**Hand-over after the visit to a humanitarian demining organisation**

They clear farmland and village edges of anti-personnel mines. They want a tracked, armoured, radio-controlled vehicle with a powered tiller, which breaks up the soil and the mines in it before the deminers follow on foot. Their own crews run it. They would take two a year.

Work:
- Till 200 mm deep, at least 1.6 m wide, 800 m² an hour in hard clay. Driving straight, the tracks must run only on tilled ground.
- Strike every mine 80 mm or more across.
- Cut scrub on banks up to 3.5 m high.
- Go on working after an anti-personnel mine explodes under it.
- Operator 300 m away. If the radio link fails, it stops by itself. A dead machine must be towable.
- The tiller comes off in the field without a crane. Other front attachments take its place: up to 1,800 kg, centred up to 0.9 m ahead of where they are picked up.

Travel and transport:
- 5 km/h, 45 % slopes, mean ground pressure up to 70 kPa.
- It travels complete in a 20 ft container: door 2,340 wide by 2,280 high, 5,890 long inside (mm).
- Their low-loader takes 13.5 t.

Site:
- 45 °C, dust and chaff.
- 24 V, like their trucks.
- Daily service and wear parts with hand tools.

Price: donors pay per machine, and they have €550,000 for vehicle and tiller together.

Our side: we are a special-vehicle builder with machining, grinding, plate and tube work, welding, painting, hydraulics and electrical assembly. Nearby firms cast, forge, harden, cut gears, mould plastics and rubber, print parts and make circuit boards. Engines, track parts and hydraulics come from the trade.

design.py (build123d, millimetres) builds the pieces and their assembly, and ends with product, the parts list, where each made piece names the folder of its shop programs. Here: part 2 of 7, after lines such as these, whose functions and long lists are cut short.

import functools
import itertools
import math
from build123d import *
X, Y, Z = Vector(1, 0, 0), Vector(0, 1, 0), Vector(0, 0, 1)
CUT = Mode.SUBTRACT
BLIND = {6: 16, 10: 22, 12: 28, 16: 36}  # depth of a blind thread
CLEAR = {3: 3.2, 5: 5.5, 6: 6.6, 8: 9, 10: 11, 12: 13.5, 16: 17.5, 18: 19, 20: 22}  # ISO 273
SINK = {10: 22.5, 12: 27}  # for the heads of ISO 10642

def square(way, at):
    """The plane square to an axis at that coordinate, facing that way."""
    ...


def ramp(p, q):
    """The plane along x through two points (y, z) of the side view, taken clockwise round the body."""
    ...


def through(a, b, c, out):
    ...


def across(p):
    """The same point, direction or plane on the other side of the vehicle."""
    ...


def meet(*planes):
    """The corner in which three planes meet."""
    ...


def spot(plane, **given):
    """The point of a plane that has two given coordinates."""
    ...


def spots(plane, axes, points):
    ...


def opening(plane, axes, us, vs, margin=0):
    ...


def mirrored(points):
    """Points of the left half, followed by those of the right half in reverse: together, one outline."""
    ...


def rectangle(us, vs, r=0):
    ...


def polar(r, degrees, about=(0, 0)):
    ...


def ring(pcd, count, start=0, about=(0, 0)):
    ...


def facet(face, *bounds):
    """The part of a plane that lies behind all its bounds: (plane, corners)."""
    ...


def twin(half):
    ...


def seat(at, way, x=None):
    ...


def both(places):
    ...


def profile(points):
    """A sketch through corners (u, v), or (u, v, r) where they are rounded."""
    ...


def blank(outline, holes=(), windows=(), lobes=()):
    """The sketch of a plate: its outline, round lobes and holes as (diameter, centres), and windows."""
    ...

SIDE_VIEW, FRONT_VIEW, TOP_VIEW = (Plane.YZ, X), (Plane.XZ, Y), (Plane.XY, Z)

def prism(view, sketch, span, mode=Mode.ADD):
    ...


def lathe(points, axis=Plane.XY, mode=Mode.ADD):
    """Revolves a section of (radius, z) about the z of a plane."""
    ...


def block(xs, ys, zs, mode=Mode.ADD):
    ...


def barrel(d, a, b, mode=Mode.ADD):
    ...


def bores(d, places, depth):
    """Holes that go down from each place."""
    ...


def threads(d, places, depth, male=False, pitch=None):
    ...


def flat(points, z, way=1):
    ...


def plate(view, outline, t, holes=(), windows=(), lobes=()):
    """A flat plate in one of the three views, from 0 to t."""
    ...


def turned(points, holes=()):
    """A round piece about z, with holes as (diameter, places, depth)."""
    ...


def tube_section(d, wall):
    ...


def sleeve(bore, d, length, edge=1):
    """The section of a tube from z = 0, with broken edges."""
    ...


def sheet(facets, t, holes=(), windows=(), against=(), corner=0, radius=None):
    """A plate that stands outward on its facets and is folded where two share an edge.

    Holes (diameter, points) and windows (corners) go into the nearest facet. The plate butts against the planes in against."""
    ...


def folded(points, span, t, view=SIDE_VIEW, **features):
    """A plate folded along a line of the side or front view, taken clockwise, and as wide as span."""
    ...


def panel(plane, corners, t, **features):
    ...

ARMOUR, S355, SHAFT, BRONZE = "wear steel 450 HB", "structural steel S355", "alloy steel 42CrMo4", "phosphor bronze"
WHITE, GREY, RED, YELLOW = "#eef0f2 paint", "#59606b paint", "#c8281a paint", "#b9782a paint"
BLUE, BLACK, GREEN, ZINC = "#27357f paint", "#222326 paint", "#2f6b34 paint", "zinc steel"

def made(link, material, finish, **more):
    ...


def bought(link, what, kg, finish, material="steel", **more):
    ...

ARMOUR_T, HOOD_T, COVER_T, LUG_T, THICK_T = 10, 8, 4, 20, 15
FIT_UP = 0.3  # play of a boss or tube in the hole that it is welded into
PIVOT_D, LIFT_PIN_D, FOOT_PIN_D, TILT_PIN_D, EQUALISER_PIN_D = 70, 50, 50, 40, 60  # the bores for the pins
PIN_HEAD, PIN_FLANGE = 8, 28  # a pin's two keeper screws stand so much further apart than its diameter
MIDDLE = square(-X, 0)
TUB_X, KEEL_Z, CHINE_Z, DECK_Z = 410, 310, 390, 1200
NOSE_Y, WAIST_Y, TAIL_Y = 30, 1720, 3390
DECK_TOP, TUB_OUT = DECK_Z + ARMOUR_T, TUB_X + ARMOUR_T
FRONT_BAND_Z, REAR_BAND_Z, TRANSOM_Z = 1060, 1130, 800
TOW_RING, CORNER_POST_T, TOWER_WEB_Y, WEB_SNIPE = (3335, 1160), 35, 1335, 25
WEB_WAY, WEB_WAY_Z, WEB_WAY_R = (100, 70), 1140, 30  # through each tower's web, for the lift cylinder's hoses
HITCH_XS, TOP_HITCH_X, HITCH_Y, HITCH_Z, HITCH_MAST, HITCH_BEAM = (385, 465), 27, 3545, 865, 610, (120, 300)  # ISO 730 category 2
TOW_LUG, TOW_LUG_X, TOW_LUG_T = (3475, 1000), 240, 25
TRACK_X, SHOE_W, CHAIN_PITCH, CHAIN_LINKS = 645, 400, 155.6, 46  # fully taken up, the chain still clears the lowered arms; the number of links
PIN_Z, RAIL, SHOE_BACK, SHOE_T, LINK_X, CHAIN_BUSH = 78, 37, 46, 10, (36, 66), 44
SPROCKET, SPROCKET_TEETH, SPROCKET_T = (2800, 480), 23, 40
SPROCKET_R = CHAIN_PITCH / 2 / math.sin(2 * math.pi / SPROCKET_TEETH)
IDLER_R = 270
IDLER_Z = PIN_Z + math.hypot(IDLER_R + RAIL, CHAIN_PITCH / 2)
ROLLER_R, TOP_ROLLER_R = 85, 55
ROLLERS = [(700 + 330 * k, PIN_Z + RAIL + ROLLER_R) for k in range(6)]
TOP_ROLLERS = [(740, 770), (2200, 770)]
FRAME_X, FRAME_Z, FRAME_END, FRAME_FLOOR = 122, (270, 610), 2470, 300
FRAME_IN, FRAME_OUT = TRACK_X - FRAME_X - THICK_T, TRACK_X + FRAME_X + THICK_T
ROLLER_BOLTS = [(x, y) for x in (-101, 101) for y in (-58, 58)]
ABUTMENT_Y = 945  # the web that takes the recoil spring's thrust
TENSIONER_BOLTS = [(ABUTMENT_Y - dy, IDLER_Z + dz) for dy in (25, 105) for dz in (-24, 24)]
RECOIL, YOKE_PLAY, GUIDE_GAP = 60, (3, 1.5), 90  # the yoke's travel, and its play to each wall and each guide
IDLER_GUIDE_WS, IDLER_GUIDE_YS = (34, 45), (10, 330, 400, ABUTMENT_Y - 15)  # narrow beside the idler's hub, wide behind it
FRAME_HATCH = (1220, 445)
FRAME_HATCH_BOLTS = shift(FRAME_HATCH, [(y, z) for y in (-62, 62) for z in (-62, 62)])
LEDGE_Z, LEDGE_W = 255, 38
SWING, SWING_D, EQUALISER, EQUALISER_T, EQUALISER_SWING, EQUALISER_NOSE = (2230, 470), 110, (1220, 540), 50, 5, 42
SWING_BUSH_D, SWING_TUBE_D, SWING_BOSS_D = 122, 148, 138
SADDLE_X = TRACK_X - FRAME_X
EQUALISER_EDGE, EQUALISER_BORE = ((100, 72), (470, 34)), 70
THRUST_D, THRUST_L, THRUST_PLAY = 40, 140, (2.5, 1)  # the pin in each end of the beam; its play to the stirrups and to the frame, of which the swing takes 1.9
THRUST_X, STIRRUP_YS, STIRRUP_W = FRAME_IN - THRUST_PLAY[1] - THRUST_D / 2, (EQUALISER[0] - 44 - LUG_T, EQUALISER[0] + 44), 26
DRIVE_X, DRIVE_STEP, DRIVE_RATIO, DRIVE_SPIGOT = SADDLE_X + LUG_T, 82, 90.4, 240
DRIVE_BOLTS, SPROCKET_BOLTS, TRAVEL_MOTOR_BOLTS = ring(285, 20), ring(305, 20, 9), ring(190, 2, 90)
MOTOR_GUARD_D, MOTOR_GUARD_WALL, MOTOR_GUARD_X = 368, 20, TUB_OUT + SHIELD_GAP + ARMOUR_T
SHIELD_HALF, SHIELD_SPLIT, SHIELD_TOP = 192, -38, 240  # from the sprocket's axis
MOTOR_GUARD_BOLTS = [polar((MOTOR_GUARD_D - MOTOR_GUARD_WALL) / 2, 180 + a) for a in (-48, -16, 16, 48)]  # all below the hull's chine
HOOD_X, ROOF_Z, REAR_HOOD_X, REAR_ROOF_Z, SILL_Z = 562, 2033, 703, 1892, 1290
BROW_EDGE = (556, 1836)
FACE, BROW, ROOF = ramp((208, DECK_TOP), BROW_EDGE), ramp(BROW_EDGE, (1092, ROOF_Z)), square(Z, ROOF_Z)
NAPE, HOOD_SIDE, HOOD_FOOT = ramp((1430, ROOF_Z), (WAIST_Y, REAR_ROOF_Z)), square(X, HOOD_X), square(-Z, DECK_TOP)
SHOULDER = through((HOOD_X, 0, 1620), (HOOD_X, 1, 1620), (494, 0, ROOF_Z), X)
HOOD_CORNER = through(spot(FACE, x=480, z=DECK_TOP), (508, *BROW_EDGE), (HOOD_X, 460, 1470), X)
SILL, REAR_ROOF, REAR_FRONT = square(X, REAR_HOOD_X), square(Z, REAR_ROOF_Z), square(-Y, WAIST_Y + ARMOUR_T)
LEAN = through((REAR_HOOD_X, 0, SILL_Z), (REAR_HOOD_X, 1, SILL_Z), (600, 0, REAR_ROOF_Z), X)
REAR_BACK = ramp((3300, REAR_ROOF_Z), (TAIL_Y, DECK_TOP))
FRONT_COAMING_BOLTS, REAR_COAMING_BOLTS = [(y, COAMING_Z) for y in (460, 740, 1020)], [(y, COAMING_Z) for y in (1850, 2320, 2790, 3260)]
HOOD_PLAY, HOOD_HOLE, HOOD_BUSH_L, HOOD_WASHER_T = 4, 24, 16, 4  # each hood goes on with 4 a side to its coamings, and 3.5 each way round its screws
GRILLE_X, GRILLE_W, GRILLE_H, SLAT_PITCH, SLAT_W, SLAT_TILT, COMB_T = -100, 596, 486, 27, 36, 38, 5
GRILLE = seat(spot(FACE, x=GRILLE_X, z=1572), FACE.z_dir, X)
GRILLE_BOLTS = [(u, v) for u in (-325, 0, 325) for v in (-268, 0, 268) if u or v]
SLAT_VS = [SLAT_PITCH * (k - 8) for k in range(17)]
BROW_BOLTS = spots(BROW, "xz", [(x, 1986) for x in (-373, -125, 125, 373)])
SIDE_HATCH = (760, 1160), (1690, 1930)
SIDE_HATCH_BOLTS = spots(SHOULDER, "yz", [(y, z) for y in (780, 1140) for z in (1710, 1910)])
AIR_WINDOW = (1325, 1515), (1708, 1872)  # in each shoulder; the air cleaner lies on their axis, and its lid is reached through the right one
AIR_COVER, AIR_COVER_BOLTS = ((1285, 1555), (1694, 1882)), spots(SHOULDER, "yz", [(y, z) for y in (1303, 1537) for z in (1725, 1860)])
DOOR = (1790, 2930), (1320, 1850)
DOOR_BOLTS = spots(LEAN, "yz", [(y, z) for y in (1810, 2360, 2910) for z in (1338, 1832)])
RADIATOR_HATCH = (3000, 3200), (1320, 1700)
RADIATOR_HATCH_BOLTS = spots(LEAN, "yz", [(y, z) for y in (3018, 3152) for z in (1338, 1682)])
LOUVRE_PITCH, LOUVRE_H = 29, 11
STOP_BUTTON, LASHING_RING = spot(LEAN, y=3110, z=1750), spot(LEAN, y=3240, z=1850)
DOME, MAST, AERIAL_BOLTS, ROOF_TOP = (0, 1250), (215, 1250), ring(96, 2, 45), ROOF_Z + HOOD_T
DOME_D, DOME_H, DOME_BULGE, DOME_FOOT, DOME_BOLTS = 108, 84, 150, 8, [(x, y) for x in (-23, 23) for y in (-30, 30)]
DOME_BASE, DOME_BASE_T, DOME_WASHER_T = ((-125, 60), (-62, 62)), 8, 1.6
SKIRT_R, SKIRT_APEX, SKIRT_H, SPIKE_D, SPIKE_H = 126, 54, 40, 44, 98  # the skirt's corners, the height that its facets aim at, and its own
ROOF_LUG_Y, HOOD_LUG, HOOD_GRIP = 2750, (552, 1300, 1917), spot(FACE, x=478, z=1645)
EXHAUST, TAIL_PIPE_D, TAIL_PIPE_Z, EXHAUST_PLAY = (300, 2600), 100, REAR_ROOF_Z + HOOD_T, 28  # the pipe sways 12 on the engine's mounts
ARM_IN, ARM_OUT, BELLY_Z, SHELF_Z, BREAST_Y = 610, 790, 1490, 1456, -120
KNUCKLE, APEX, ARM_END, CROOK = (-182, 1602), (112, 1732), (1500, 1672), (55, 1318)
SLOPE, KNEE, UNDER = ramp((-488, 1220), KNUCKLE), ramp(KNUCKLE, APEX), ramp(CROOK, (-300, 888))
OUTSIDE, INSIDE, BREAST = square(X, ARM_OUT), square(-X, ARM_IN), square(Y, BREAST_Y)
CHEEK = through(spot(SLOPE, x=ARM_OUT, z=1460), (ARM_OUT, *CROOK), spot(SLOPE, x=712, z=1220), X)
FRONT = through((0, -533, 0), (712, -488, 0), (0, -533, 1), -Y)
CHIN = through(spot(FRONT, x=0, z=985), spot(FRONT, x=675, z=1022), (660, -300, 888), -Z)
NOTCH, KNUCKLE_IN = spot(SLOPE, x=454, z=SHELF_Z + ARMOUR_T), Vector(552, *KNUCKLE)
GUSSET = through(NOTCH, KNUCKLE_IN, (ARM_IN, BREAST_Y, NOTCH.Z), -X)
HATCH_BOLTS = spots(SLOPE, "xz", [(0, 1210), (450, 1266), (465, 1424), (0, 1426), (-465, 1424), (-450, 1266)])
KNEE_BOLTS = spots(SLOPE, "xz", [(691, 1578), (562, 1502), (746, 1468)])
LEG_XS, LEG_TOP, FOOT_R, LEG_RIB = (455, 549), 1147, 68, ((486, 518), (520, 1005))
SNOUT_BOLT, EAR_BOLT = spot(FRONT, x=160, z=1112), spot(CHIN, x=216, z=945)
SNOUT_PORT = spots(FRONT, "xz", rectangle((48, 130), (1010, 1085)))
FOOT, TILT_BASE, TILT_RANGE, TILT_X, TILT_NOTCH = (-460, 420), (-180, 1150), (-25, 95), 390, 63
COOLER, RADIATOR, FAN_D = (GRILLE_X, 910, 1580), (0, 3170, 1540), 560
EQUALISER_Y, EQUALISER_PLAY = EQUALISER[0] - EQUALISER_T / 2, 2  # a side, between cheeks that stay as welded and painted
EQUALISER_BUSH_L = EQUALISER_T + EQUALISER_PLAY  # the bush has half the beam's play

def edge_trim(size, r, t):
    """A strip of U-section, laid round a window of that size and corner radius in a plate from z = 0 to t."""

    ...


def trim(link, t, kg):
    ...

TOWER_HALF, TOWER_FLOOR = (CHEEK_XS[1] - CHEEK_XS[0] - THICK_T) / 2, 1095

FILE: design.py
@made("hull", ARMOUR, WHITE)
def make_tower_web():
    """Closes the tower to a box, so that the outer cheek takes its share. Its lower corners are sniped, so that the floor drains"""
    (w, h), low = (size / 2 for size in WEB_WAY), TOWER_FLOOR - ARMOUR_T
    outline = mirrored([(TOWER_HALF - WEB_SNIPE, low), (TOWER_HALF, low + WEB_SNIPE), (TOWER_HALF, 1380)])
    way = rectangle((-w, w), (WEB_WAY_Z - h, WEB_WAY_Z + h), WEB_WAY_R)
    return plate(FRONT_VIEW, outline, ARMOUR_T, windows=[way])


@made("hull", S355, WHITE)
def make_hitch_plate():
    y = TAIL_Y + ARMOUR_T
    return plate(
        SIDE_VIEW,
        [(y, TRANSOM_Z + 15), (HITCH_Y + 50, TRANSOM_Z + 15, 45), (HITCH_Y + 50, 920, 45), (y, 1150)],
        LUG_T, [(28.7, [(HITCH_Y, HITCH_Z)])],
    )


@made("hull", S355, WHITE)
def make_top_hitch_plate():
    y, z = TAIL_Y + ARMOUR_T, HITCH_Z + HITCH_MAST
    outline = [(y, 870), (y + 50, 870), (HITCH_Y + 45, 1250), (HITCH_Y + 45, z + 45, 40), (HITCH_Y - 45, z + 45, 40), (y, DECK_Z)]
    return plate(SIDE_VIEW, outline, LUG_T, [(25.7, [(HITCH_Y, z)])])


@made("hull", S355, WHITE)
def make_tow_lug():
    """Takes the 35 pin of a 12 t shackle; one alone drags the machine on locked tracks (82 kN). The hitch beam backs it."""
    root, (y, z) = TAIL_Y + ARMOUR_T, TOW_LUG
    return plate(SIDE_VIEW, [(root, z - 130), (y + 55, z - 35, 40), (y + 55, z + 35, 40), (root, z + 130)], TOW_LUG_T, [(38, [TOW_LUG])])


def eye_bolt(d, length, collar, inner, outer):
    """DIN 580; the ring lies in its own xz."""
    with BuildPart() as part:
        lathe([(0, -length), (d / 2, -length), (d / 2, 0), (collar / 2, 0), (collar / 2, d / 4), (d / 2, 0.7 * d), (0, 0.7 * d)])
        with Locations(seat((0, 0, outer / 2 + 1), Y, X)):
            Torus((outer + inner) / 4, (outer - inner) / 4)
    return part.part


@bought("hull", "DIN 580 eye bolt M24", 0.9, ZINC, threads=threads(24, [Plane.XY], 36, male=True))
def make_tow_ring():
    """For lashing and for dragging light loads; the machine itself is recovered by its tow lugs."""
    return eye_bolt(24, 36, 50, 50, 90)


@bought("hull", "DIN 580 eye bolt M10", 0.11, ZINC, threads=threads(10, [Plane.XY], 17, male=True))
def make_lashing_ring():
    return eye_bolt(10, 17, 25, 25, 45)


# ---------------------------------------------------------------- hoods

HOOD_BOUNDS = [FACE, BROW, ROOF, NAPE, HOOD_FOOT, square(Y, WAIST_Y), *both([HOOD_SIDE, SHOULDER, HOOD_CORNER])]
REAR_BOUNDS = [REAR_FRONT, REAR_ROOF, REAR_BACK, HOOD_FOOT, *both([SILL, LEAN])]


def louvres(plane, axes, spans, first, count, pitch=LOUVRE_PITCH, h=LOUVRE_H):
    return [opening(plane, axes, span, (z, z + h)) for span in spans for z in range(first, first + count * pitch, pitch)]


def on_grille(points):
    return [GRILLE.from_local_coords(p[:2]) for p in points]


@made("hull", ARMOUR, WHITE)
def make_hood_top():
    mouth = on_grille(rectangle((-GRILLE_W / 2 - 12, GRILLE_W / 2 + 12), (-GRILLE_H / 2 - 6, GRILLE_H / 2 + 6)))
    aerials = [(*at, ROOF_Z) for at in (DOME, MAST)]
    aerial_bolts = [(x + u, y + v, ROOF_Z) for x, y in (DOME, MAST) for u, v in AERIAL_BOLTS]
    holes = [(8, on_grille(GRILLE_BOLTS)), (CLEAR[8], BROW_BOLTS), (62, aerials), (6, aerial_bolts)]
    return sheet([facet(p, *HOOD_BOUNDS) for p in (FACE, BROW, ROOF, NAPE)], HOOD_T, holes, [mouth], [square(Y, WAIST_Y)])


@made("hull", ARMOUR, WHITE)
def make_left_hood_side():
    holes = [(HOOD_HOLE, [(HOOD_X, *p) for p in FRONT_COAMING_BOLTS]), (8, SIDE_HATCH_BOLTS + AIR_COVER_BOLTS)]
    windows = [opening(SHOULDER, "yz", *SIDE_HATCH, 40), opening(SHOULDER, "yz", *AIR_WINDOW)]
    return sheet([facet(p, *HOOD_BOUNDS) for p in (HOOD_SIDE, SHOULDER)], HOOD_T, holes, windows)


@made("hull", ARMOUR, WHITE)
def make_right_hood_side():
    return mirror(make_left_hood_side(), Plane.YZ)


@made("hull", ARMOUR, WHITE)
def make_hood_corner():
    return sheet([facet(HOOD_CORNER, *HOOD_BOUNDS)], HOOD_T, against=[HOOD_FOOT])


@made("hull", ARMOUR, WHITE)
def make_side_hatch():
    return panel(
        SHOULDER.offset(HOOD_T), opening(SHOULDER.offset(HOOD_T), "yz", *SIDE_HATCH),
        COVER_T, holes=[(CLEAR[8], SIDE_HATCH_BOLTS)], corner=15,
    )


@made("hull", ARMOUR, WHITE)
def make_air_cover():
    """Lets the intake air through, and keeps fragments out."""
    face = SHOULDER.offset(HOOD_T)
    slots = louvres(face, "yz", [(1335, 1505)], 1720, 6, 25)
    return panel(face, opening(face, "yz", *AIR_COVER), COVER_T, holes=[(CLEAR[8], AIR_COVER_BOLTS)], windows=slots, corner=10)


@made("hull", S355, WHITE)
def make_cooler_baffle():
    """Hangs under the brow and closes the gap over the oil cooler."""
    under = BROW.offset(-HOOD_T)
    heel, toe = (spot(under, x=0, y=y) for y in (COOLER[1] - 6, COOLER[1] + 115))
    return folded([(heel.Y, 1875), (heel.Y, heel.Z), (toe.Y, toe.Z)], (-420, 420), HOOD_T, holes=[(8, BROW_BOLTS)], radius=18)


DUCT_XS, DUCT_Z, DUCT_END = (GRILLE_X - GRILLE_W / 2 - 14, GRILLE_X + GRILLE_W / 2 + 14), 1300, COOLER[1] - 3  # grille to oil cooler


@made("hull", S355, WHITE)
def make_duct_side():
    """Steps round the cooler's baffle."""
    step = COOLER[1] - 7 - HOOD_T
    hood = [spot(BROW, x=0, y=step), spot(BROW, x=0, y=BROW_EDGE[0] + 12), spot(FACE, x=0, z=BROW_EDGE[1] - 12), spot(FACE, x=0, z=DUCT_Z)]
    return plate(SIDE_VIEW, [(DUCT_END, DUCT_Z), (DUCT_END, 1873), (step, 1873), *((p.Y, p.Z) for p in hood)], COVER_T)


DUCT_WINDOWS = ((-345, -160), (280, 470)), ((55, 192), (300, 470))  # over the return filter and the oil filler
DUCT_HATCH, DUCT_HATCH_BOLTS = ((-385, 205), (266, 500)), [(x, y) for x in (-365, 25) for y in (310, 480)]


@made("hull", S355, WHITE)
def make_duct_floor():
    outline = rectangle((DUCT_XS[0] - COVER_T, DUCT_XS[1] + COVER_T), (spot(FACE, x=0, z=DUCT_Z).Y, DUCT_END))
    return plate(TOP_VIEW, outline, COVER_T, [(6, DUCT_HATCH_BOLTS)], [rectangle(*window, 20) for window in DUCT_WINDOWS])


@made("hull", S355, WHITE)
def make_duct_hatch():
    """With the grille and this off, oil is poured in, and the filter's element is drawn straight up through the grille's mouth"""
    return plate(TOP_VIEW, rectangle(*DUCT_HATCH, 12), COVER_T, [(CLEAR[6], DUCT_HATCH_BOLTS)])


@made("hull", S355, WHITE)
def make_hood_lug():
    x, _, z = HOOD_LUG
    low, high = (spot(SHOULDER.offset(HOOD_T), y=0, z=z + dz) for dz in (-32, 42))
    return plate(FRONT_VIEW, [(low.X, low.Z), (x + 26, low.Z, 10), (x + 26, z + 26, 18), (high.X, high.Z)], ARMOUR_T, [(20, [(x, z)])])


@made("hull", S355, WHITE)
def make_hood_grip():
    """Its eye takes a shackle: with the two lugs, it slings the hood on both sides of its centre of mass"""
    return plate(SIDE_VIEW, [(-55, 0), (55, 0), (42, 34, 8), (-42, 34, 8)], ARMOUR_T, [(14, [(0, 17)])])


@made("hull", ARMOUR, WHITE)
def make_grille_frame():
    mouth = rectangle((-GRILLE_W / 2 - COMB_T, GRILLE_W / 2 + COMB_T), (-GRILLE_H / 2, GRILLE_H / 2))
    return plate(TOP_VIEW, rectangle((-345, 345), (-288, 288), 20), COMB_T, [(CLEAR[8], GRILLE_BOLTS)], [mouth])


SLAT_DEPTH = -10


def slat_section(v, play=0):
    """A slat in the grille's side view: it falls toward the outside."""
    tilt, corners = Rot(0, 0, 90 + SLAT_TILT), rectangle((-SLAT_W / 2 - play, SLAT_W / 2 + play), (-COVER_T / 2 - play, COVER_T / 2 + play))
    return [tuple((Pos(v, SLAT_DEPTH) * tilt * Pos(*p)).position)[:2] for p in corners]


@made("hull", S355, WHITE)
def make_grille_comb():
    return plate(SIDE_VIEW, rectangle((-GRILLE_H / 2, GRILLE_H / 2), (-32, 12)), COMB_T, windows=[slat_section(v, 0.2) for v in SLAT_VS])


@made("hull", ARMOUR, WHITE)
def make_grille_slat():
    half = GRILLE_W / 2 + COMB_T - 2 * FIT_UP
    return plate(TOP_VIEW, rectangle((-half, half), (-SLAT_W / 2, SLAT_W / 2)), COVER_T)


@made("hull", S355, WHITE)
def make_dome_base():
    return plate(TOP_VIEW, rectangle(*DOME_BASE, 8), DOME_BASE_T, [(40, [(0, 0)]), (6, DOME_BOLTS)])


@made("hull", "PA12", WHITE)
def make_dome():
    """A closed, pointed cone over the satellite aerial, of a plastic that lets the signal through. Its screws lie in pockets that open outward and shed rain."""
    with BuildPart() as part:
        with BuildSketch(Plane.XZ):
            with BuildLine():
                RadiusArc((DOME_D / 2, 0), (2, DOME_H), -DOME_BULGE)
                Polyline((2, DOME_H), (0, DOME_H), (0, 70), (20, 48), (20, 0), (DOME_D / 2, 0))
            make_face()
        revolve(axis=Axis.Z)
        with BuildSketch(Plane.XY.offset(DOME_FOOT)):
            for x, y in DOME_BOLTS:
                SlotCenterPoint((2 * x, 2 * y), (x, y), 24)
        extrude(amount=DOME_H, mode=CUT)
        bores(CLEAR[6], flat(DOME_BOLTS, DOME_FOOT), DOME_FOOT)
    return part.part


@bought("hull", "ISO 7093 large washer 6.4 x 18 x 1.6", 0.003, ZINC)
def make_dome_washer():
    return plate(TOP_VIEW, None, DOME_WASHER_T, [(6.4, [(0, 0)])], lobes=[(18, [(0, 0)])])


@made("hull", ARMOUR, WHITE)
def make_mast_skirt():
    """Half of the low, closed pyramid that leads branches over the radio aerial's foot."""
    slope, floor = through((0, -SKIRT_R, 0), (SKIRT_R, 0, 0), (0, 0, SKIRT_APEX), Z), square(-Z, 0)
    half = facet(slope, MIDDLE, floor, square(Y, 0), square(Z, SKIRT_H))
    return sheet([half, twin(half)], COVER_T)


def aerial(section):
    """A radome that stands through the roof on a flange below it."""
    return turned([(0, -30), (12, -30), (12, -6), (58, -6), (58, 0), (30, 0), (30, HOOD_T - 1), *section], [(CLEAR[6], flat(AERIAL_BOLTS, 0), 6)])


@bought("hull", "RTK GNSS smart antenna with CAN, 5 V", 0.3, "white plastic", "ASA")
def make_satellite_aerial():
    return aerial([(17, HOOD_T - 1), (17, 60), (10, 68), (0, 68)])


@bought("hull", "UHF radio antenna in a radome", 0.25, "white plastic", "ASA")
def make_radio_aerial():
    r, top = SPIKE_D / 2, HOOD_T + SPIKE_H
    return aerial([(r, HOOD_T - 1), (r, HOOD_T + SKIRT_H + 6), (6, top - 2), (0, top)])


@made("hull", ARMOUR, WHITE)
def make_rear_hood_top():
    vents = louvres(REAR_BACK, "xz", [(-520, -15), (15, 520)], 1290, 21, 26, 17)  # 0.36 m2, as much as both doors let in
    holes = [(TAIL_PIPE_D + 2 * EXHAUST_PLAY, [(*EXHAUST, REAR_ROOF_Z)])]
    return sheet([facet(p, *REAR_BOUNDS) for p in (REAR_ROOF, REAR_BACK)], HOOD_T, holes, vents, [HOOD_FOOT])


@bought("hull", f"exhaust stub {TAIL_PIPE_D} with gas-tight band clamp, rain collar and rain flap", 1.2, "stainless steel", "stainless steel")
def make_exhaust_cowl():
    """Clamped on the tail pipe, so that all the gas leaves above the roof, under a flap that it lifts toward the back.

    It sways with the engine, its collar 18 over the roof's hole"""
    r, wall, socket, collar, ajar = TAIL_PIPE_D / 2, 2, 35, 18, 12
    with BuildPart() as part:
        barrel(TAIL_PIPE_D + 4 * EXHAUST_PLAY, (0, 0, collar), (0, 0, collar + wall))
        barrel(TAIL_PIPE_D + 12, (0, 0, 5 - socket), (0, 0, -10))
        barrel(2 * (r + wall), (0, 0, -socket), (0, 0, collar + 5))
        barrel(2 * r, (0, 0, -socket), (0, 0, 0), CUT)
        barrel(2 * (r - wall), (0, 0, 0), (0, 0, collar + 5), CUT)
        block((-15, 15), (-r - 14, -r - 4), (collar, collar + 9))  # hinge
        with Locations(Pos(0, -r - 10, collar + 6) * Rot(ajar, 0, 0) * Pos(0, r + 8, 0)):
            Cylinder(r + 8, wall)
    return part.part


@made("hull", ARMOUR, WHITE)
def make_left_rear_side():
    holes = [
        (HOOD_HOLE, [(REAR_HOOD_X, *p) for p in REAR_COAMING_BOLTS]), (CLEAR[10], [LASHING_RING]),
        (8, DOOR_BOLTS + RADIATOR_HATCH_BOLTS), (22, [STOP_BUTTON]),
    ]
    windows = [opening(LEAN, "yz", *DOOR, 36), opening(LEAN, "yz", (3030, 3150), (1360, 1660))]
    return sheet([facet(p, *REAR_BOUNDS) for p in (SILL, LEAN)], HOOD_T, holes, windows)


@made("hull", ARMOUR, WHITE)
def make_right_rear_side():
    return mirror(make_left_rear_side(), Plane.YZ)


@made("hull", ARMOUR, WHITE)
def make_rear_hood_portal():
    outside = [(p.X, p.Z) for p in (meet(LEAN, REAR_ROOF, REAR_FRONT), meet(LEAN, SILL, REAR_FRONT))]
    return plate(FRONT_VIEW, mirrored([*outside, (REAR_HOOD_X, DECK_TOP), (530, DECK_TOP), (530, 1620), (470, 1850)]), HOOD_T)


@made("hull", S355, WHITE)
def make_radiator_baffle():
    """Keeps the air that has passed the radiator from going round it again"""
    top, low, x = meet(LEAN, REAR_ROOF, REAR_FRONT), spot(LEAN, y=0, z=SILL_Z + 10), REAR_HOOD_X - 2 * HOOD_PLAY - ARMOUR_T
    return plate(
        FRONT_VIEW,
        mirrored([(top.X, top.Z), (low.X, low.Z), (x, SILL_Z - 20), (x, DECK_TOP + 5), (520, DECK_TOP + 5), (520, 1830)]),
        COVER_T,
    )


@made("hull", ARMOUR, WHITE)
def make_louvre_door():
    face = LEAN.offset(HOOD_T)
    slots = louvres(face, "yz", [(1840, 2345), (2375, 2880)], 1362, 16)
    return panel(face, opening(face, "yz", *DOOR), COVER_T, holes=[(CLEAR[8], DOOR_BOLTS)], windows=slots, corner=15)


@made("hull", ARMOUR, WHITE)
def make_radiator_hatch():
    face = LEAN.offset(HOOD_T)
    return panel(face, opening(face, "yz", *RADIATOR_HATCH), COVER_T, holes=[(CLEAR[8], RADIATOR_HATCH_BOLTS)], corner=10)


@made("hull", S355, WHITE)
def make_roof_lug():
    return plate(FRONT_VIEW, [(440, 0), (590, 0), (590, 30), (562, 56, 16), (440, 10)], ARMOUR_T, [(20, [(556, 26)])])


@bought(
    "hull", "emergency stop button M22, 2 NC contacts, IP67, 24 V 3 A", 0.06, "red plastic",
    "PA6", threads=threads(22, [Plane.XY], 12, male=True, pitch=1.5),
)
def make_stop_button():
    return turned([(0, -45), (9, -45), (9, -12), (11, -12), (11, 0), (16, 0), (16, 6), (10, 8), (10, 13), (20, 14), (20, 19), (12, 24), (0, 25)])


# ---------------------------------------------------------------- undercarriage


def chain_line(idler_y):
    """The line of the chain's pins, from the back of the sprocket over the top rollers, round the idler and back along the ground."""
    top, idler = TOP_ROLLERS[0][1] + TOP_ROLLER_R + RAIL, (idler_y, IDLER_Z)
    (front, _), (rear, _), rest, sag = *TOP_ROLLERS, CHAIN_PITCH + 5, 40
    heel = ROLLERS[-1][0] + rest, PIN_Z

    def touch(centre, r, p, way):
        return math.degrees(math.atan2(p[1] - centre[1], p[0] - centre[0]) + way * math.acos(r / math.dist(p, centre)))

    def arc(centre, r, start, end):
        return [polar(r, start + (end - start) * k / 200, centre) for k in range(201)]

    span = [(rear - rest + (front - rear + 2 * rest) * k / 20, top - sag * math.sin(math.pi * k / 20)) for k in range(21)]
    r = IDLER_Z - PIN_Z
    over = arc(SPROCKET, SPROCKET_R, 0, touch(SPROCKET, SPROCKET_R, (rear + rest, top), -1)) + [(rear + rest, top), *span, (front - rest, top)]
    under = arc(idler, r, touch(idler, r, (front - rest, top), 1), 270) + [heel]
    return over + under + arc(SPROCKET, SPROCKET_R, touch(SPROCKET, SPROCKET_R, heel, 1), 40)


def chain_pins(idler_y):
    line, pins = chain_line(idler_y), [polar(SPROCKET_R, 0, SPROCKET)]
    for p, q in zip(line, line[1:]):
        while math.dist(q, pins[-1]) >= CHAIN_PITCH and len(pins) <= CHAIN_LINKS:
            length = math.dist(p, q)
            way = [(b - a) / length for a, b in zip(p, q)]
            ahead = sum((c - a) * w for a, c, w in zip(p, pins[-1], way))
            ahead += math.sqrt(CHAIN_PITCH**2 - math.dist(p, pins[-1]) ** 2 + ahead**2)
            pins.append((p[0] + way[0] * ahead, p[1] + way[1] * ahead))
    return pins


@functools.cache
def idler_centre():
    """Where the tensioner sets the idler when the chain is closed."""
    near, far = 300, 40
    for _ in range(24):
        y = (near + far) / 2
        pins = chain_pins(y)
        near, far = (y, far) if len(pins) <= CHAIN_LINKS or pins[-1][1] > SPROCKET[1] else (near, y)
    return y, IDLER_Z


@bought("track frame", f"steel track chain, {CHAIN_LINKS} links of {CHAIN_PITCH} pitch, with triple-grouser shoes {SHOE_W}", 690, YELLOW)
def make_track():
    pins = chain_pins(idler_centre()[0])[:-1]
    links = [Location((*p, 0), math.degrees(math.atan2(q[1] - p[1], q[0] - p[0]))) for p, q in zip(pins, pins[1:] + pins[:1])]
    back, face, end = -SHOE_BACK, -SHOE_BACK - SHOE_T, CHAIN_PITCH - 3
    grousers = [p for u in (138, 78, 18) for p in ((u + 10, face), (u + 5, -PIN_Z), (u - 5, -PIN_Z), (u - 10, face))]
    shoe = profile([(3, back), (end, back), (end, face), *grousers, (3, face)])
    link = blank(
        [
            (-12, 24), (-1, RAIL), (CHAIN_PITCH + 1, RAIL), (CHAIN_PITCH + 12, 24),
            (CHAIN_PITCH + 12, -24), (end - 22, back - 1), (25, back - 1), (-12, -24),
        ],
        windows=[rectangle((46, 110), (-28, 10))],
    )
    with BuildSketch() as rails:
        add([place * link for place in links])
    with BuildPart() as part:
        prism(SIDE_VIEW, rails.sketch, LINK_X)
        prism(SIDE_VIEW, rails.sketch, (-LINK_X[1], -LINK_X[0]))
        prism(SIDE_VIEW, blank(None, lobes=[(CHAIN_BUSH, pins)]), (-LINK_X[1] - 1, LINK_X[1] + 1))
        prism(SIDE_VIEW, Sketch([place * shoe for place in links]), (-SHOE_W / 2, SHOE_W / 2))
    return part.part


def frame_side(holes=(), windows=()):
    low, high = FRAME_Z
    outline = [(-20, low + 30), (-20, high - 70), (70, high), (FRAME_END, high), (FRAME_END, low), (10, low)]
    return plate(SIDE_VIEW, outline, THICK_T, [(SWING_TUBE_D + FIT_UP, [SWING]), *holes], windows)


@made("track frame", ARMOUR, GREY)
def make_outer_frame_side():
    y, z = FRAME_HATCH
    return frame_side([(CLEAR[16], TENSIONER_BOLTS), (10, FRAME_HATCH_BOLTS)], [rectangle((y - 45, y + 45), (z - 72, z + 60), 15)])


@made("track frame", ARMOUR, GREY)
def make_frame_hatch():
    """Behind it are the tensioner's grease valve and the equaliser's saddle."""
    y, z = FRAME_HATCH
    return plate(SIDE_VIEW, rectangle((y - 80, y + 80), (z - 80, z + 80), 12), COVER_T, [(CLEAR[10], FRAME_HATCH_BOLTS)])


@made("track frame", ARMOUR, GREY)
def make_inner_frame_side():
    y, z = EQUALISER
    return frame_side(windows=[rectangle((y - 42, y + 42), (z - 58, z + 58), 10)])


@made("track frame", ARMOUR, GREY)
def make_frame_roof():
    return folded([(-FRAME_X, FRAME_Z[1]), (-55, 650), (55, 650), (FRAME_X, FRAME_Z[1])], (500, FRAME_END), ARMOUR_T, FRONT_VIEW)


@made("track frame", S355, GREY)
def make_frame_floor():
    bolts = [(x, y + dy) for y, _ in ROLLERS for x, dy in ROLLER_BOLTS]
    return plate(TOP_VIEW, rectangle((-FRAME_X, FRAME_X), (590, FRAME_END)), LUG_T, [(16, bolts)])


@made("track frame", ARMOUR, GREY)
def make_frame_end():
    low, high = FRAME_FLOOR + LUG_T, FRAME_Z[1]
    return plate(
        FRONT_VIEW,
        [(DRIVE_X, low), (TRACK_X + FRAME_X, low), (TRACK_X + FRAME_X, high), (TRACK_X + 50, 647), (TRACK_X - 50, 647), (DRIVE_X, high + 9)],
        ARMOUR_T,
    )


@made("track frame", ARMOUR, GREY)
def make_frame_web():
    return plate(FRONT_VIEW, rectangle((-FRAME_X, FRAME_X), (FRAME_FLOOR + LUG_T, FRAME_Z[1])), ARMOUR_T, [(44, [(0, IDLER_Z)])])


DRIVE_PLATE_R, DRIVE_RIB_T = 185, 12
DRIVE_EDGES = [
    ((FRAME_END, z), (SPROCKET[0], SPROCKET[1] + dz))
    for z, dz in ((FRAME_FLOOR + LUG_T, -DRIVE_PLATE_R), (FRAME_Z[1] - 5, DRIVE_PLATE_R))
]


@made("track frame", ARMOUR, GREY)
def make_drive_rib():
    """Along each edge of the drive plate, against the chain's pull"""
    return plate(TOP_VIEW, [(0, 0), (75, 0), (75, 60), (50, 260), (20, 330), (0, 330)], DRIVE_RIB_T)


@made("track frame", S355, GREY)
def make_drive_plate():
    (y, z), (lower, upper) = SPROCKET, DRIVE_EDGES
    low, high = lower[0][1], upper[0][1]
    outline = [(2360, low + 12), (2424, low + 12), (2424, low), *lower, *upper[::-1], (2360, high)]
    return plate(
        SIDE_VIEW, outline, LUG_T,
        [(DRIVE_SPIGOT, [SPROCKET]), (CLEAR[18], [(y + v, z + u) for u, v in DRIVE_BOLTS])],
        lobes=[(2 * DRIVE_PLATE_R, [SPROCKET])],
    )


MOTOR_GUARD_L = SADDLE_X - MOTOR_GUARD_X
MOTOR_GUARD_TAPS = flat(MOTOR_GUARD_BOLTS, MOTOR_GUARD_L)


@made("track frame", S355, GREY)
def make_motor_guard():
    with BuildPart() as part:
        prism(TOP_VIEW, tube_section(MOTOR_GUARD_D, MOTOR_GUARD_WALL), (0, MOTOR_GUARD_L))
        bores(10, MOTOR_GUARD_TAPS, BLIND[10])
    return part.part


def countersunk(part, d, places, depth):
    """A plate with holes for ISO 10642 screws."""
    with BuildPart() as sunk:
        add(part)
        with Locations(*places):
            CounterSinkHole(CLEAR[d] / 2, SINK[d] / 2, depth, 90)
    return sunk.part


@made("track frame", ARMOUR, GREY)
def make_motor_shield():
    """x is up. A flange on the guard, as open as it inside, that covers the hull's opening over the frame's whole swing."""
    outline = [(SHIELD_SPLIT, -SHIELD_HALF), (SHIELD_TOP, -SHIELD_HALF, 150), (SHIELD_TOP, SHIELD_HALF, 150), (SHIELD_SPLIT, SHIELD_HALF)]
    return plate(TOP_VIEW, outline, ARMOUR_T, [(MOTOR_GUARD_D - 2 * MOTOR_GUARD_WALL, [(0, 0)])])


def drive_cover_blank():
    top = SHIELD_SPLIT - FIT_UP
    return plate(TOP_VIEW, [(top, -SHIELD_HALF), (top, SHIELD_HALF), (-SHIELD_HALF - 8, SHIELD_HALF, 100), (-SHIELD_HALF - 8, -SHIELD_HALF, 100)], ARMOUR_T)


@made("track frame", ARMOUR, GREY)
def make_drive_cover():
    """Shuts the guard below the motor. It is unscrewed from under the hull and drops out, and the drive's lower screws lie open."""
    return countersunk(drive_cover_blank(), 10, flat(MOTOR_GUARD_BOLTS, ARMOUR_T), ARMOUR_T)


@made("track frame", ARMOUR, GREY)
def make_saddle():
    y, z = EQUALISER
    return plate(
        SIDE_VIEW, rectangle((y - 80, y + 80), (z - 100, z + 70), 10), LUG_T,
        windows=[rectangle((y - 38, y + 38), (z - EQUALISER_NOSE - 1, z + EQUALISER_NOSE + 14), 5)],
    )

@made("track frame", ARMOUR, GREY)
def make_idler_guide():
    """x = 0 is the wall. It carries the yoke, and runs on into the closed box to stiffen the wall against the idler's side loads"""
    (narrow, wide), (front, hub, waist, back) = IDLER_GUIDE_WS, IDLER_GUIDE_YS
    return plate(TOP_VIEW, [(0, front), (0, back), (-wide, back), (-wide, waist), (-narrow, hub), (-narrow, front)], LUG_T)


@made("track frame", ARMOUR, GREY)
def make_rock_guard():
    outline = [(2470, 350), (2470, 250), (2400, 90), (480, 90), (260, 170), (200, 260), (200, 350)]
    return plate(SIDE_VIEW, outline, THICK_T, [(80, ROLLERS)])


@made("track frame", ARMOUR, GREY)
def make_guard_ledge():
    return plate(TOP_VIEW, rectangle((-LEDGE_W / 2, LEDGE_W / 2), (220, 2460)), HOOD_T)


@made("track frame", ARMOUR, GREY)
def make_guard_gusset():
    return plate(FRONT_VIEW, [(0, 0), (LEDGE_W, 0), (LEDGE_W, 12), (8, 85), (0, 85)], HOOD_T)


@made("track frame", ARMOUR, GREY)
def make_idler_rib():
    return plate(FRONT_VIEW, [(0, 0), (40, 40), (40, 175), (0, 225)], ARMOUR_T)


@made("track frame", S355, GREY)
def make_top_roller_post():
    return plate(SIDE_VIEW, [(-70, -215), (70, -215), (70, -120), (36, 34, 25), (-36, 34, 25), (-70, -120)], ARMOUR_T, [(CLEAR[16], [(0, 0)])])


def bush(bore, d, length, flange, t):
    """A flanged bronze bush, 0.09 tight in a bore of d, and 0.1 wide for what it closes by; z = 0 is the underside of its flange."""
    a, b = (bore + 0.1) / 2, (d + 0.09) / 2
    return turned(
        [(a + 1, -length), (b - 1, -length), (b, 2 - length), (b, 0), (flange / 2, 0), (flange / 2, t), (a + 1, t), (a, t - 1), (a, 1 - length)]
    )


def keeper_seats(d, z):
    return flat(ring(d + PIN_FLANGE, 2), z)


def grease_way(z, way, depth, r):
    """The holes that lead from a nipple in a shaft's end at z to its skin, so deep in."""
    mouth = flat([(0, 0)], z, way)
    return [(10, mouth, BLIND[10]), (8, mouth, depth + 4), (6, [seat((r, 0, z - way * depth), X)], r)]


NIPPLE, NIPPLE_PITCH = "DIN 71412 grease nipple AM10x1", 1


def nipple():
    with BuildPart() as part:
        lathe([(0, -5.5), (5, -5.5), (5, 4), (2.5, 6), (2.5, 8), (3.25, 10), (2, 12.5), (0, 12.5)])
        prism(TOP_VIEW, profile(ring(12.7, 6)), (0, 4))
    return part.part


@bought("hull", NIPPLE, 0.007, ZINC, threads=threads(10, [Plane.XY], 5.5, male=True, pitch=NIPPLE_PITCH))
def make_hull_nipple():
    return nipple()


def pin(d, length, holes=(), rim=13):
    """A hardened pin, 0.1 under its bores, with a head for two keeper screws at z = 0."""
    r, head = d / 2 - 0.05, (d + PIN_FLANGE) / 2 + rim
    section = [(0, -length), (r - 2, -length), (r, 4 - length), (r, 0), (head, 0), (head, PIN_HEAD - 1), (head - 1, PIN_HEAD), (0, PIN_HEAD)]
    return turned(section, [(CLEAR[10], keeper_seats(d, PIN_HEAD), PIN_HEAD), *holes])


SWING_TUBE, SWING_FLANGE, SWING_BOSS_X = (FRAME_IN - 12, FRAME_OUT + 12), 6, 385
SWING_END = SWING_TUBE[1] + SWING_FLANGE + 0.5
SWING_BOSS = SWING_D + 0.2, SWING_BOSS_D, SWING_TUBE[0] - SWING_FLANGE - 0.5 - SWING_BOSS_X
SWING_BOLTS = ring(68, 3, 60)
SWING_TAPS = flat(SWING_BOLTS, SWING_END) + flat([(u, -v) for u, v in SWING_BOLTS], -SWING_END, -1)


@made("track frame", S355, GREY)
def make_swing_tube():
    return turned(sleeve(SWING_BUSH_D, SWING_TUBE_D, SWING_TUBE[1] - SWING_TUBE[0]))


@made("track frame", BRONZE, "bronze")
def make_swing_bush():
    return bush(SWING_D + 0.1, SWING_BUSH_D, 70, SWING_TUBE_D - 4, SWING_FLANGE)


@made("hull", S355, WHITE)
def make_swing_boss():
    return turned(sleeve(*SWING_BOSS))


SWING_GREASE = grease_way(SWING_END, 1, 85, SWING_D / 2) + grease_way(-SWING_END, -1, 85, SWING_D / 2)


@made("hull", SHAFT, "steel")
def make_swing_shaft():
    """Takes a track's pull, and side loads only until the thrust pin's play is used: 150 MPa together."""
    return turned(
        [(0, -SWING_END), (SWING_D / 2, -SWING_END), (SWING_D / 2, SWING_END), (0, SWING_END)], [(12, SWING_TAPS, BLIND[12]), *SWING_GREASE]
    )


@made("hull", S355, GREY)
def make_swing_cap():
    return plate(TOP_VIEW, None, 12, [(CLEAR[12], SWING_BOLTS), (26, [(0, 0)])], lobes=[(SWING_TUBE_D - 2, [(0, 0)])])


def equaliser_blank():
    (x0, z0), (x1, z1), nose = *EQUALISER_EDGE, SADDLE_X + LUG_T / 2
    outline = mirrored([(x0, z0), (x1, z1), (nose, z1), (nose, -z1), (x1, -z1), (x0, -z0)])
    return plate(FRONT_VIEW, outline, EQUALISER_T, [(EQUALISER_BORE, [(0, 0)])], lobes=[(2 * EQUALISER_NOSE, [(nose, 0), (-nose, 0)])])


NECK_H = 2 * EQUALISER_EDGE[1][1]
THRUST_SEATS = [seat((x, EQUALISER_T, 0), Y) for x in (THRUST_X, -THRUST_X)]
THRUST_BOLT_SEATS = flat([(x, EQUALISER_T / 2) for x in (THRUST_X, -THRUST_X)], NECK_H / 2)
THRUST_CROSS_HOLE = seat((THRUST_D / 2, 0, THRUST_L / 2), X)


@made("equaliser", ARMOUR, GREY)
def make_equaliser():
    with BuildPart() as part:
        add(equaliser_blank())
        bores(THRUST_D, THRUST_SEATS, EQUALISER_T)
        bores(CLEAR[10], THRUST_BOLT_SEATS, NECK_H)
    return part.part


@made("equaliser", SHAFT, "steel")
def make_thrust_pin():
    """Leads a track's side load into the beam, and so into the hull's bulkheads: 30 kN at an idler is 63 kN here, and 190 MPa."""
    r = THRUST_D / 2 - 0.05
    return turned([(0, 0), (r - 2, 0), (r, 2), (r, THRUST_L - 2), (r - 2, THRUST_L), (0, THRUST_L)], [(CLEAR[10], [THRUST_CROSS_HOLE], THRUST_D)])


@made("track frame", ARMOUR, GREY)
def make_stirrup():
    """The thrust pin pulls on it, and pushes on the frame's side; up and down the pin is free, so that the saddle carries the weight."""
    x, low, high = THRUST_X - THRUST_D / 2 - THRUST_PLAY[0], EQUALISER[1] - 30, EQUALISER[1] + 44
    inside = [(FRAME_IN, low), (x, low, 10), (x, high, 10), (FRAME_IN, high)]
    outside = [(FRAME_IN, high + STIRRUP_W), (x - STIRRUP_W, high + STIRRUP_W, 30), (x - STIRRUP_W, low - STIRRUP_W, 30), (FRAME_IN, low - STIRRUP_W)]
    return plate(FRONT_VIEW, inside + outside, LUG_T)


@made("equaliser", BRONZE, "bronze")
def make_equaliser_bush():
    """0.09 tight in the beam, and 0.1 wide for what it closes by. Its ends keep the beam off the cheeks."""
    return turned(sleeve(EQUALISER_PIN_D + 0.1, EQUALISER_BORE + 0.09, EQUALISER_BUSH_L))


EQUALISER_PIN_L = EQUALISER_T + 2 * (EQUALISER_PLAY + LUG_T)
EQUALISER_GREASE = grease_way(PIN_HEAD, 1, PIN_HEAD + EQUALISER_PIN_L / 2, EQUALISER_PIN_D / 2)


@made("hull", SHAFT, "steel")
def make_equaliser_pin():
    return pin(EQUALISER_PIN_D, EQUALISER_PIN_L, EQUALISER_GREASE)


def symmetric(half):
    """A wheel's section from its half above z = 0."""
    return half + [(r, -z) for r, z in half[::-1]]


ROLLER = "track roller 170, oil-filled, with collars"
TOP_ROLLER = "carrier roller 110, oil-filled"
IDLER = f"idler 540 with yoke, and tensioner with recoil spring (travel {RECOIL}), grease ram (take-up 60) and valve on a stem"


@bought("roller", ROLLER, 21, YELLOW)
def make_roller():
    return turned(symmetric([(25.1, 81), (ROLLER_R + 12, 81), (ROLLER_R + 12, 72), (ROLLER_R, 68), (ROLLER_R, 32), (ROLLER_R - 12, 24)]))


@bought("track frame", ROLLER, 11, YELLOW)
def make_roller_shaft():
    top = FRAME_FLOOR - ROLLERS[0][1]
    collar = blank(
        [(-30, 0), (30, 0), (30, top - 30), (76, top - 30), (76, top), (-76, top), (-76, top - 30), (-30, top - 30)], lobes=[(72, [(0, 0)])]
    )
    with BuildPart() as part:
        barrel(50, (-100, 0, 0), (100, 0, 0))
        prism(SIDE_VIEW, collar, (82, FRAME_X - 1))
        prism(SIDE_VIEW, collar, (1 - FRAME_X, -82))
        bores(CLEAR[16], flat(ROLLER_BOLTS, top), 30)
    return part.part


@bought("top roller", TOP_ROLLER, 9, BLACK)
def make_top_roller():
    return turned(symmetric([(20.1, 81), (TOP_ROLLER_R + 11, 81), (TOP_ROLLER_R + 11, 72), (TOP_ROLLER_R, 68)]))


TOP_SHAFT_ENDS = flat([(0, 0)], FRAME_X + THICK_T) + flat([(0, 0)], -FRAME_X - THICK_T, -1)


@bought("track frame", TOP_ROLLER, 3, BLACK, threads=threads(16, TOP_SHAFT_ENDS, 32))
def make_top_roller_shaft():
    end = FRAME_X + THICK_T
    return turned(symmetric([(0, end), (26, end), (26, 82), (20, 82)]), [(16, TOP_SHAFT_ENDS, 32)])


@bought("idler", IDLER, 118, BLACK)
def make_idler():
    return turned(
        symmetric(
            [(30.1, 85), (62, 85), (66, 24), (IDLER_R - 36, 14), (IDLER_R - 24, LINK_X[1]), (IDLER_R, LINK_X[1]), (IDLER_R, 34), (IDLER_R + 20, 30)]
        )
    )


YOKE_BACK, YOKE_BAR, YOKE_ROD, YOKE_HEAD = IDLER_R + 35, 40, 110, 25  # from the idler's axis: its bar, then its rod and the rod's head


@bought("idler yoke", IDLER, 30, BLACK)
def make_idler_yoke():
    x, z, rod = FRAME_X - YOKE_PLAY[0], GUIDE_GAP / 2 - YOKE_PLAY[1], YOKE_BACK + YOKE_BAR
    slide_block = profile([(-80, -z), (70, -z), (80, 8 - z), (80, z - 8), (70, z), (-80, z)])
    with BuildPart() as part:
        barrel(60, (-100, 0, 0), (100, 0, 0))
        for side in (1, -1):
            prism(SIDE_VIEW, slide_block, sorted((side * 86, side * x)))
            block((side * 86, side * 114), (0, YOKE_BACK), (-32, 32))
        block((-114, 114), (YOKE_BACK, rod), (-40, 40))
        lathe([(0, 0), (25, 0), (25, YOKE_ROD), (35, YOKE_ROD), (35, YOKE_ROD + YOKE_HEAD), (0, YOKE_ROD + YOKE_HEAD)], seat((0, rod, 0), Y))
    return part.part


TENSIONER_SEATS = [seat((FRAME_X, y, z - IDLER_Z), X) for y, z in TENSIONER_BOLTS]


@bought("track frame", IDLER, 44, BLACK, threads=threads(16, TENSIONER_SEATS, 32))
def make_tensioner():
    """Thrusts on the abutment web and is screwed to the outer wall only."""
    start = idler_centre()[0] + YOKE_BACK + YOKE_BAR
    foot, valve, floor = ABUTMENT_Y - 50 - start, FRAME_HATCH[0] - start, YOKE_ROD + YOKE_HEAD + RECOIL + 5
    coils = [(r, RECOIL + 48 * k + z) for k in range(6) for r, z in ((48, 20), (68, 30), (68, 52), (48, 62))]
    inside = [(0, floor), (35.5, floor), (35.5, YOKE_ROD), (25.1, YOKE_ROD), (25.1, RECOIL)]
    stem = [(48, foot + 5), (10, foot + 5), (10, valve - 20), (16, valve - 20), (16, valve + 15), (0, valve + 15)]
    with BuildPart() as part:
        lathe([*inside, (48, RECOIL), *coils, *stem], seat((0, start, 0), Y))
        block((6 - FRAME_X, FRAME_X), (ABUTMENT_Y - 50, ABUTMENT_Y), (-42, 42))
        block((FRAME_X - 40, FRAME_X), (ABUTMENT_Y - 130, ABUTMENT_Y), (-42, 42))
        barrel(8, (0, FRAME_HATCH[0], 0), (20, FRAME_HATCH[0], 0))  # nipple
        bores(16, TENSIONER_SEATS, 32)
    return part.part


FINAL_DRIVE = f"travel drive: planetary reducer {DRIVE_RATIO}:1, 30 kNm, multi-disc brake, plug-in piston motor 45/23 cc that shifts by its pressure, 420 bar, speed pickup"
MOTOR_BEND, MOTOR_BODY_L = 20, 135
MOTOR_BODY = seat((6, 0, -48), (math.sin(math.radians(MOTOR_BEND)), 0, -math.cos(math.radians(MOTOR_BEND))), Y)
SPINDLE_TAPS = flat(DRIVE_BOLTS, 0, -1), flat(TRAVEL_MOTOR_BOLTS, -LUG_T, -1)


@bought("track frame", FINAL_DRIVE, 38, BLUE, threads=threads(18, SPINDLE_TAPS[0], 26) + threads(12, SPINDLE_TAPS[1], 24))
def make_drive_spindle():
    section = [
        (65, -LUG_T), (118.9, -LUG_T), (119.9, 1 - LUG_T), (119.9, 0), (160, 0), (160, 26), (126, 26),
        (126, 40), (95, 40), (95, 130), (105, 130), (105, 150), (22, 150), (22, 40), (65, 40),
    ]
    return turned(section, [(18, SPINDLE_TAPS[0], 26), (12, SPINDLE_TAPS[1], 24)])


@bought("sprocket", FINAL_DRIVE, 53, BLUE, threads=threads(16, flat(SPROCKET_BOLTS, DRIVE_STEP), 24))
def make_drive_hub():
    inside = [(0, 250), (21, 250), (21, 151), (105.1, 151), (105.1, 129), (95.1, 129), (95.1, 41)]
    outside = [
        (134, 41), (140, 58), (165, 58), (165, DRIVE_STEP), (139.9, DRIVE_STEP),
        (139.9, DRIVE_STEP + SPROCKET_T), (136, 126), (136, 268), (128, 280), (70, 280), (62, 292),
        (0, 292),
    ]
    with BuildPart() as part:
        lathe(inside + outside)
        bores(16, flat(SPROCKET_BOLTS, DRIVE_STEP), 24)
        with Locations(*flat(ring(228, 12), 283)):
            Cylinder(8, 8)
    return part.part


@bought("travel rotor", FINAL_DRIVE, 3.3, "steel")
def make_sun_shaft():
    """The motor's drive shaft with the first sun gear on it."""
    return turned([(0, -10), (40, -10), (40, 20), (15, 20), (15, 45), (20, 45), (20, 249), (0, 249)])


@bought("track frame", FINAL_DRIVE, 15, BLACK)
def make_travel_motor():
    with BuildPart() as part:
        lathe([(15.1, 38), (64.9, 38), (64.9, -LUG_T), (0, -LUG_T), (0, -11), (40.1, -11), (40.1, 21), (15.1, 21)])
        prism(
            TOP_VIEW,
            blank(rectangle((-24, 24), (-112, 112), 16), [(CLEAR[12], TRAVEL_MOTOR_BOLTS)], lobes=[(150, [(0, 0)])]),
            (-LUG_T - 16, -LUG_T),
        )
        lathe([(0, 0), (58, 0), (58, 85), (66, 90), (66, MOTOR_BODY_L), (0, MOTOR_BODY_L)], MOTOR_BODY)
        barrel(124, (0, 0, -LUG_T - 16), (0, 0, -76))
    return part.part


@bought("sprocket", f"track sprocket, {SPROCKET_TEETH} teeth for {CHAIN_PITCH} pitch, induction hardened", 52, BLACK)
def make_sprocket():
    gap = blank(
        [(SPROCKET_R - 11, -19), (SPROCKET_R + 20, -38), (SPROCKET_R + 20, 38), (SPROCKET_R - 11, 19)],
        lobes=[(CHAIN_BUSH + 0.6, [(SPROCKET_R, 0)])],
    )
    with BuildSketch() as disc:
        add(blank(None, [(280, [(0, 0)]), (CLEAR[16], SPROCKET_BOLTS)], lobes=[(2 * SPROCKET_R + 20, [(0, 0)])]))
        with PolarLocations(0, SPROCKET_TEETH):
            add(gap, mode=CUT)
    with BuildPart() as part:
        prism(TOP_VIEW, disc.sketch, (0, SPROCKET_T))
    return part.part


# ---------------------------------------------------------------- arms and cross-member

CREASE, WIDEST, JAW, HEEL = meet(SLOPE, FRONT, CHEEK), meet(SLOPE, CHEEK, OUTSIDE), meet(FRONT, CHIN, CHEEK), meet(CHIN, UNDER, CHEEK)
FRONT_SKIN, CHIN_SKIN, SLOPE_SKIN, CHEEK_SKIN, KNEE_SKIN = (p.offset(ARMOUR_T) for p in (FRONT, CHIN, SLOPE, CHEEK, KNEE))


@made("arm", ARMOUR, WHITE)
def make_slope_plate():
    corners = mirrored([meet(SLOPE, FRONT, MIDDLE), CREASE, WIDEST, Vector(ARM_OUT, *KNUCKLE), KNUCKLE_IN, NOTCH])
    hatchway = spots(SLOPE, "xz", mirrored([(0, 1236), (420, 1288), (430, 1400)]))
    holes = [(10, HATCH_BOLTS + mirrored(KNEE_BOLTS)), (84, mirrored([spot(SLOPE, x=668, z=1505)]))]
    return panel(SLOPE, corners, ARMOUR_T, holes=holes, windows=[hatchway])


@made("arm", ARMOUR, WHITE)
def make_front_plate():
    half = facet(FRONT, MIDDLE, SLOPE, CHEEK, CHIN)
    return sheet([half, twin(half)], ARMOUR_T, [(10, mirrored([SNOUT_BOLT]))], [SNOUT_PORT, [across(p) for p in SNOUT_PORT]])


def tilt_notch(plane, y, gable=0):
    """The way of a tilt cylinder through the chin or the under plate, from the edge in which they meet."""
    walls = [square(X, TILT_X + dx) for dx in (TILT_NOTCH, -TILT_NOTCH)]
    outer, inner = (meet(plane, wall, square(Y, y)) for wall in walls)
    ridge = [spot(plane, x=TILT_X, y=y - gable)] if gable else []
    return [meet(CHIN, walls[0], UNDER), outer, *ridge, inner, meet(CHIN, walls[1], UNDER)]


@made("arm", ARMOUR, WHITE)
def make_chin_plate():
    half = CHIN, [meet(CHIN, FRONT, MIDDLE), JAW, HEEL, *tilt_notch(CHIN, -408, 28), meet(CHIN, UNDER, MIDDLE)]
    return sheet([half, twin(half)], ARMOUR_T, [(10, mirrored([EAR_BOLT]))])


@made("arm", ARMOUR, WHITE)
def make_under_plate():
    corners = [meet(CHIN, UNDER, MIDDLE), *tilt_notch(UNDER, -170)[::-1], HEEL, Vector(ARM_OUT, *CROOK), Vector(ARM_IN, *CROOK), meet(UNDER, BREAST, INSIDE)]
    return panel(UNDER, mirrored(corners), ARMOUR_T)


@made("arm", ARMOUR, WHITE)
def make_breast_plate():
    half = ARM_IN - ARMOUR_T
    return folded([(-300, SHELF_Z), (BREAST_Y, SHELF_Z), (BREAST_Y, meet(UNDER, BREAST, MIDDLE).Z)], (-half, half), ARMOUR_T, against=[SLOPE])


# A diaphragm stands in line with each side of each leg, so that the leg's moment crosses the chin without bending it
DIAPHRAGMS = [square(X, x + (THICK_T - ARMOUR_T) / 2) for x in (LEG_XS[0], LEG_XS[1] - THICK_T)]
HOSE_WAY, HOSE_WAY_D = (-270, 1240), 170


def diaphragm(plane):
    """Sniped at the breast plate's fold, and under the hatch's upper screw."""
    snipes = ramp((spot(SLOPE, x=0, z=1395).Y, 1395), (-250, SHELF_Z)), ramp((BREAST_Y - 35, SHELF_Z), (BREAST_Y, SHELF_Z - 35))
    walls = FRONT, SLOPE, square(Z, SHELF_Z), *snipes, BREAST, UNDER, CHIN
    return sheet([facet(plane, *walls)], ARMOUR_T, [(HOSE_WAY_D, [(plane.origin.X, *HOSE_WAY)])], against=walls)


@made("arm", ARMOUR, WHITE)
def make_diaphragm():
    return diaphragm(DIAPHRAGMS[0])


@made("arm", ARMOUR, WHITE)
def make_outer_diaphragm():
    return diaphragm(DIAPHRAGMS[1])


@trim("arm", ARMOUR_T, 0.07)
def make_diaphragm_trim():
    return edge_trim((HOSE_WAY_D, HOSE_WAY_D), HOSE_WAY_D / 2, ARMOUR_T)


@trim("arm", ARMOUR_T, 0.04)
def make_port_trim():
    return edge_trim(((SNOUT_PORT[1] - SNOUT_PORT[0]).length, (SNOUT_PORT[2] - SNOUT_PORT[1]).length), ARMOUR_T, ARMOUR_T)


@made("arm", ARMOUR, WHITE)
def make_knee_gusset():
    stops = square(-Z, NOTCH.Z), square(X, ARM_IN - ARMOUR_T)
    return sheet([facet(GUSSET, SLOPE, KNEE, *stops)], ARMOUR_T, against=stops)
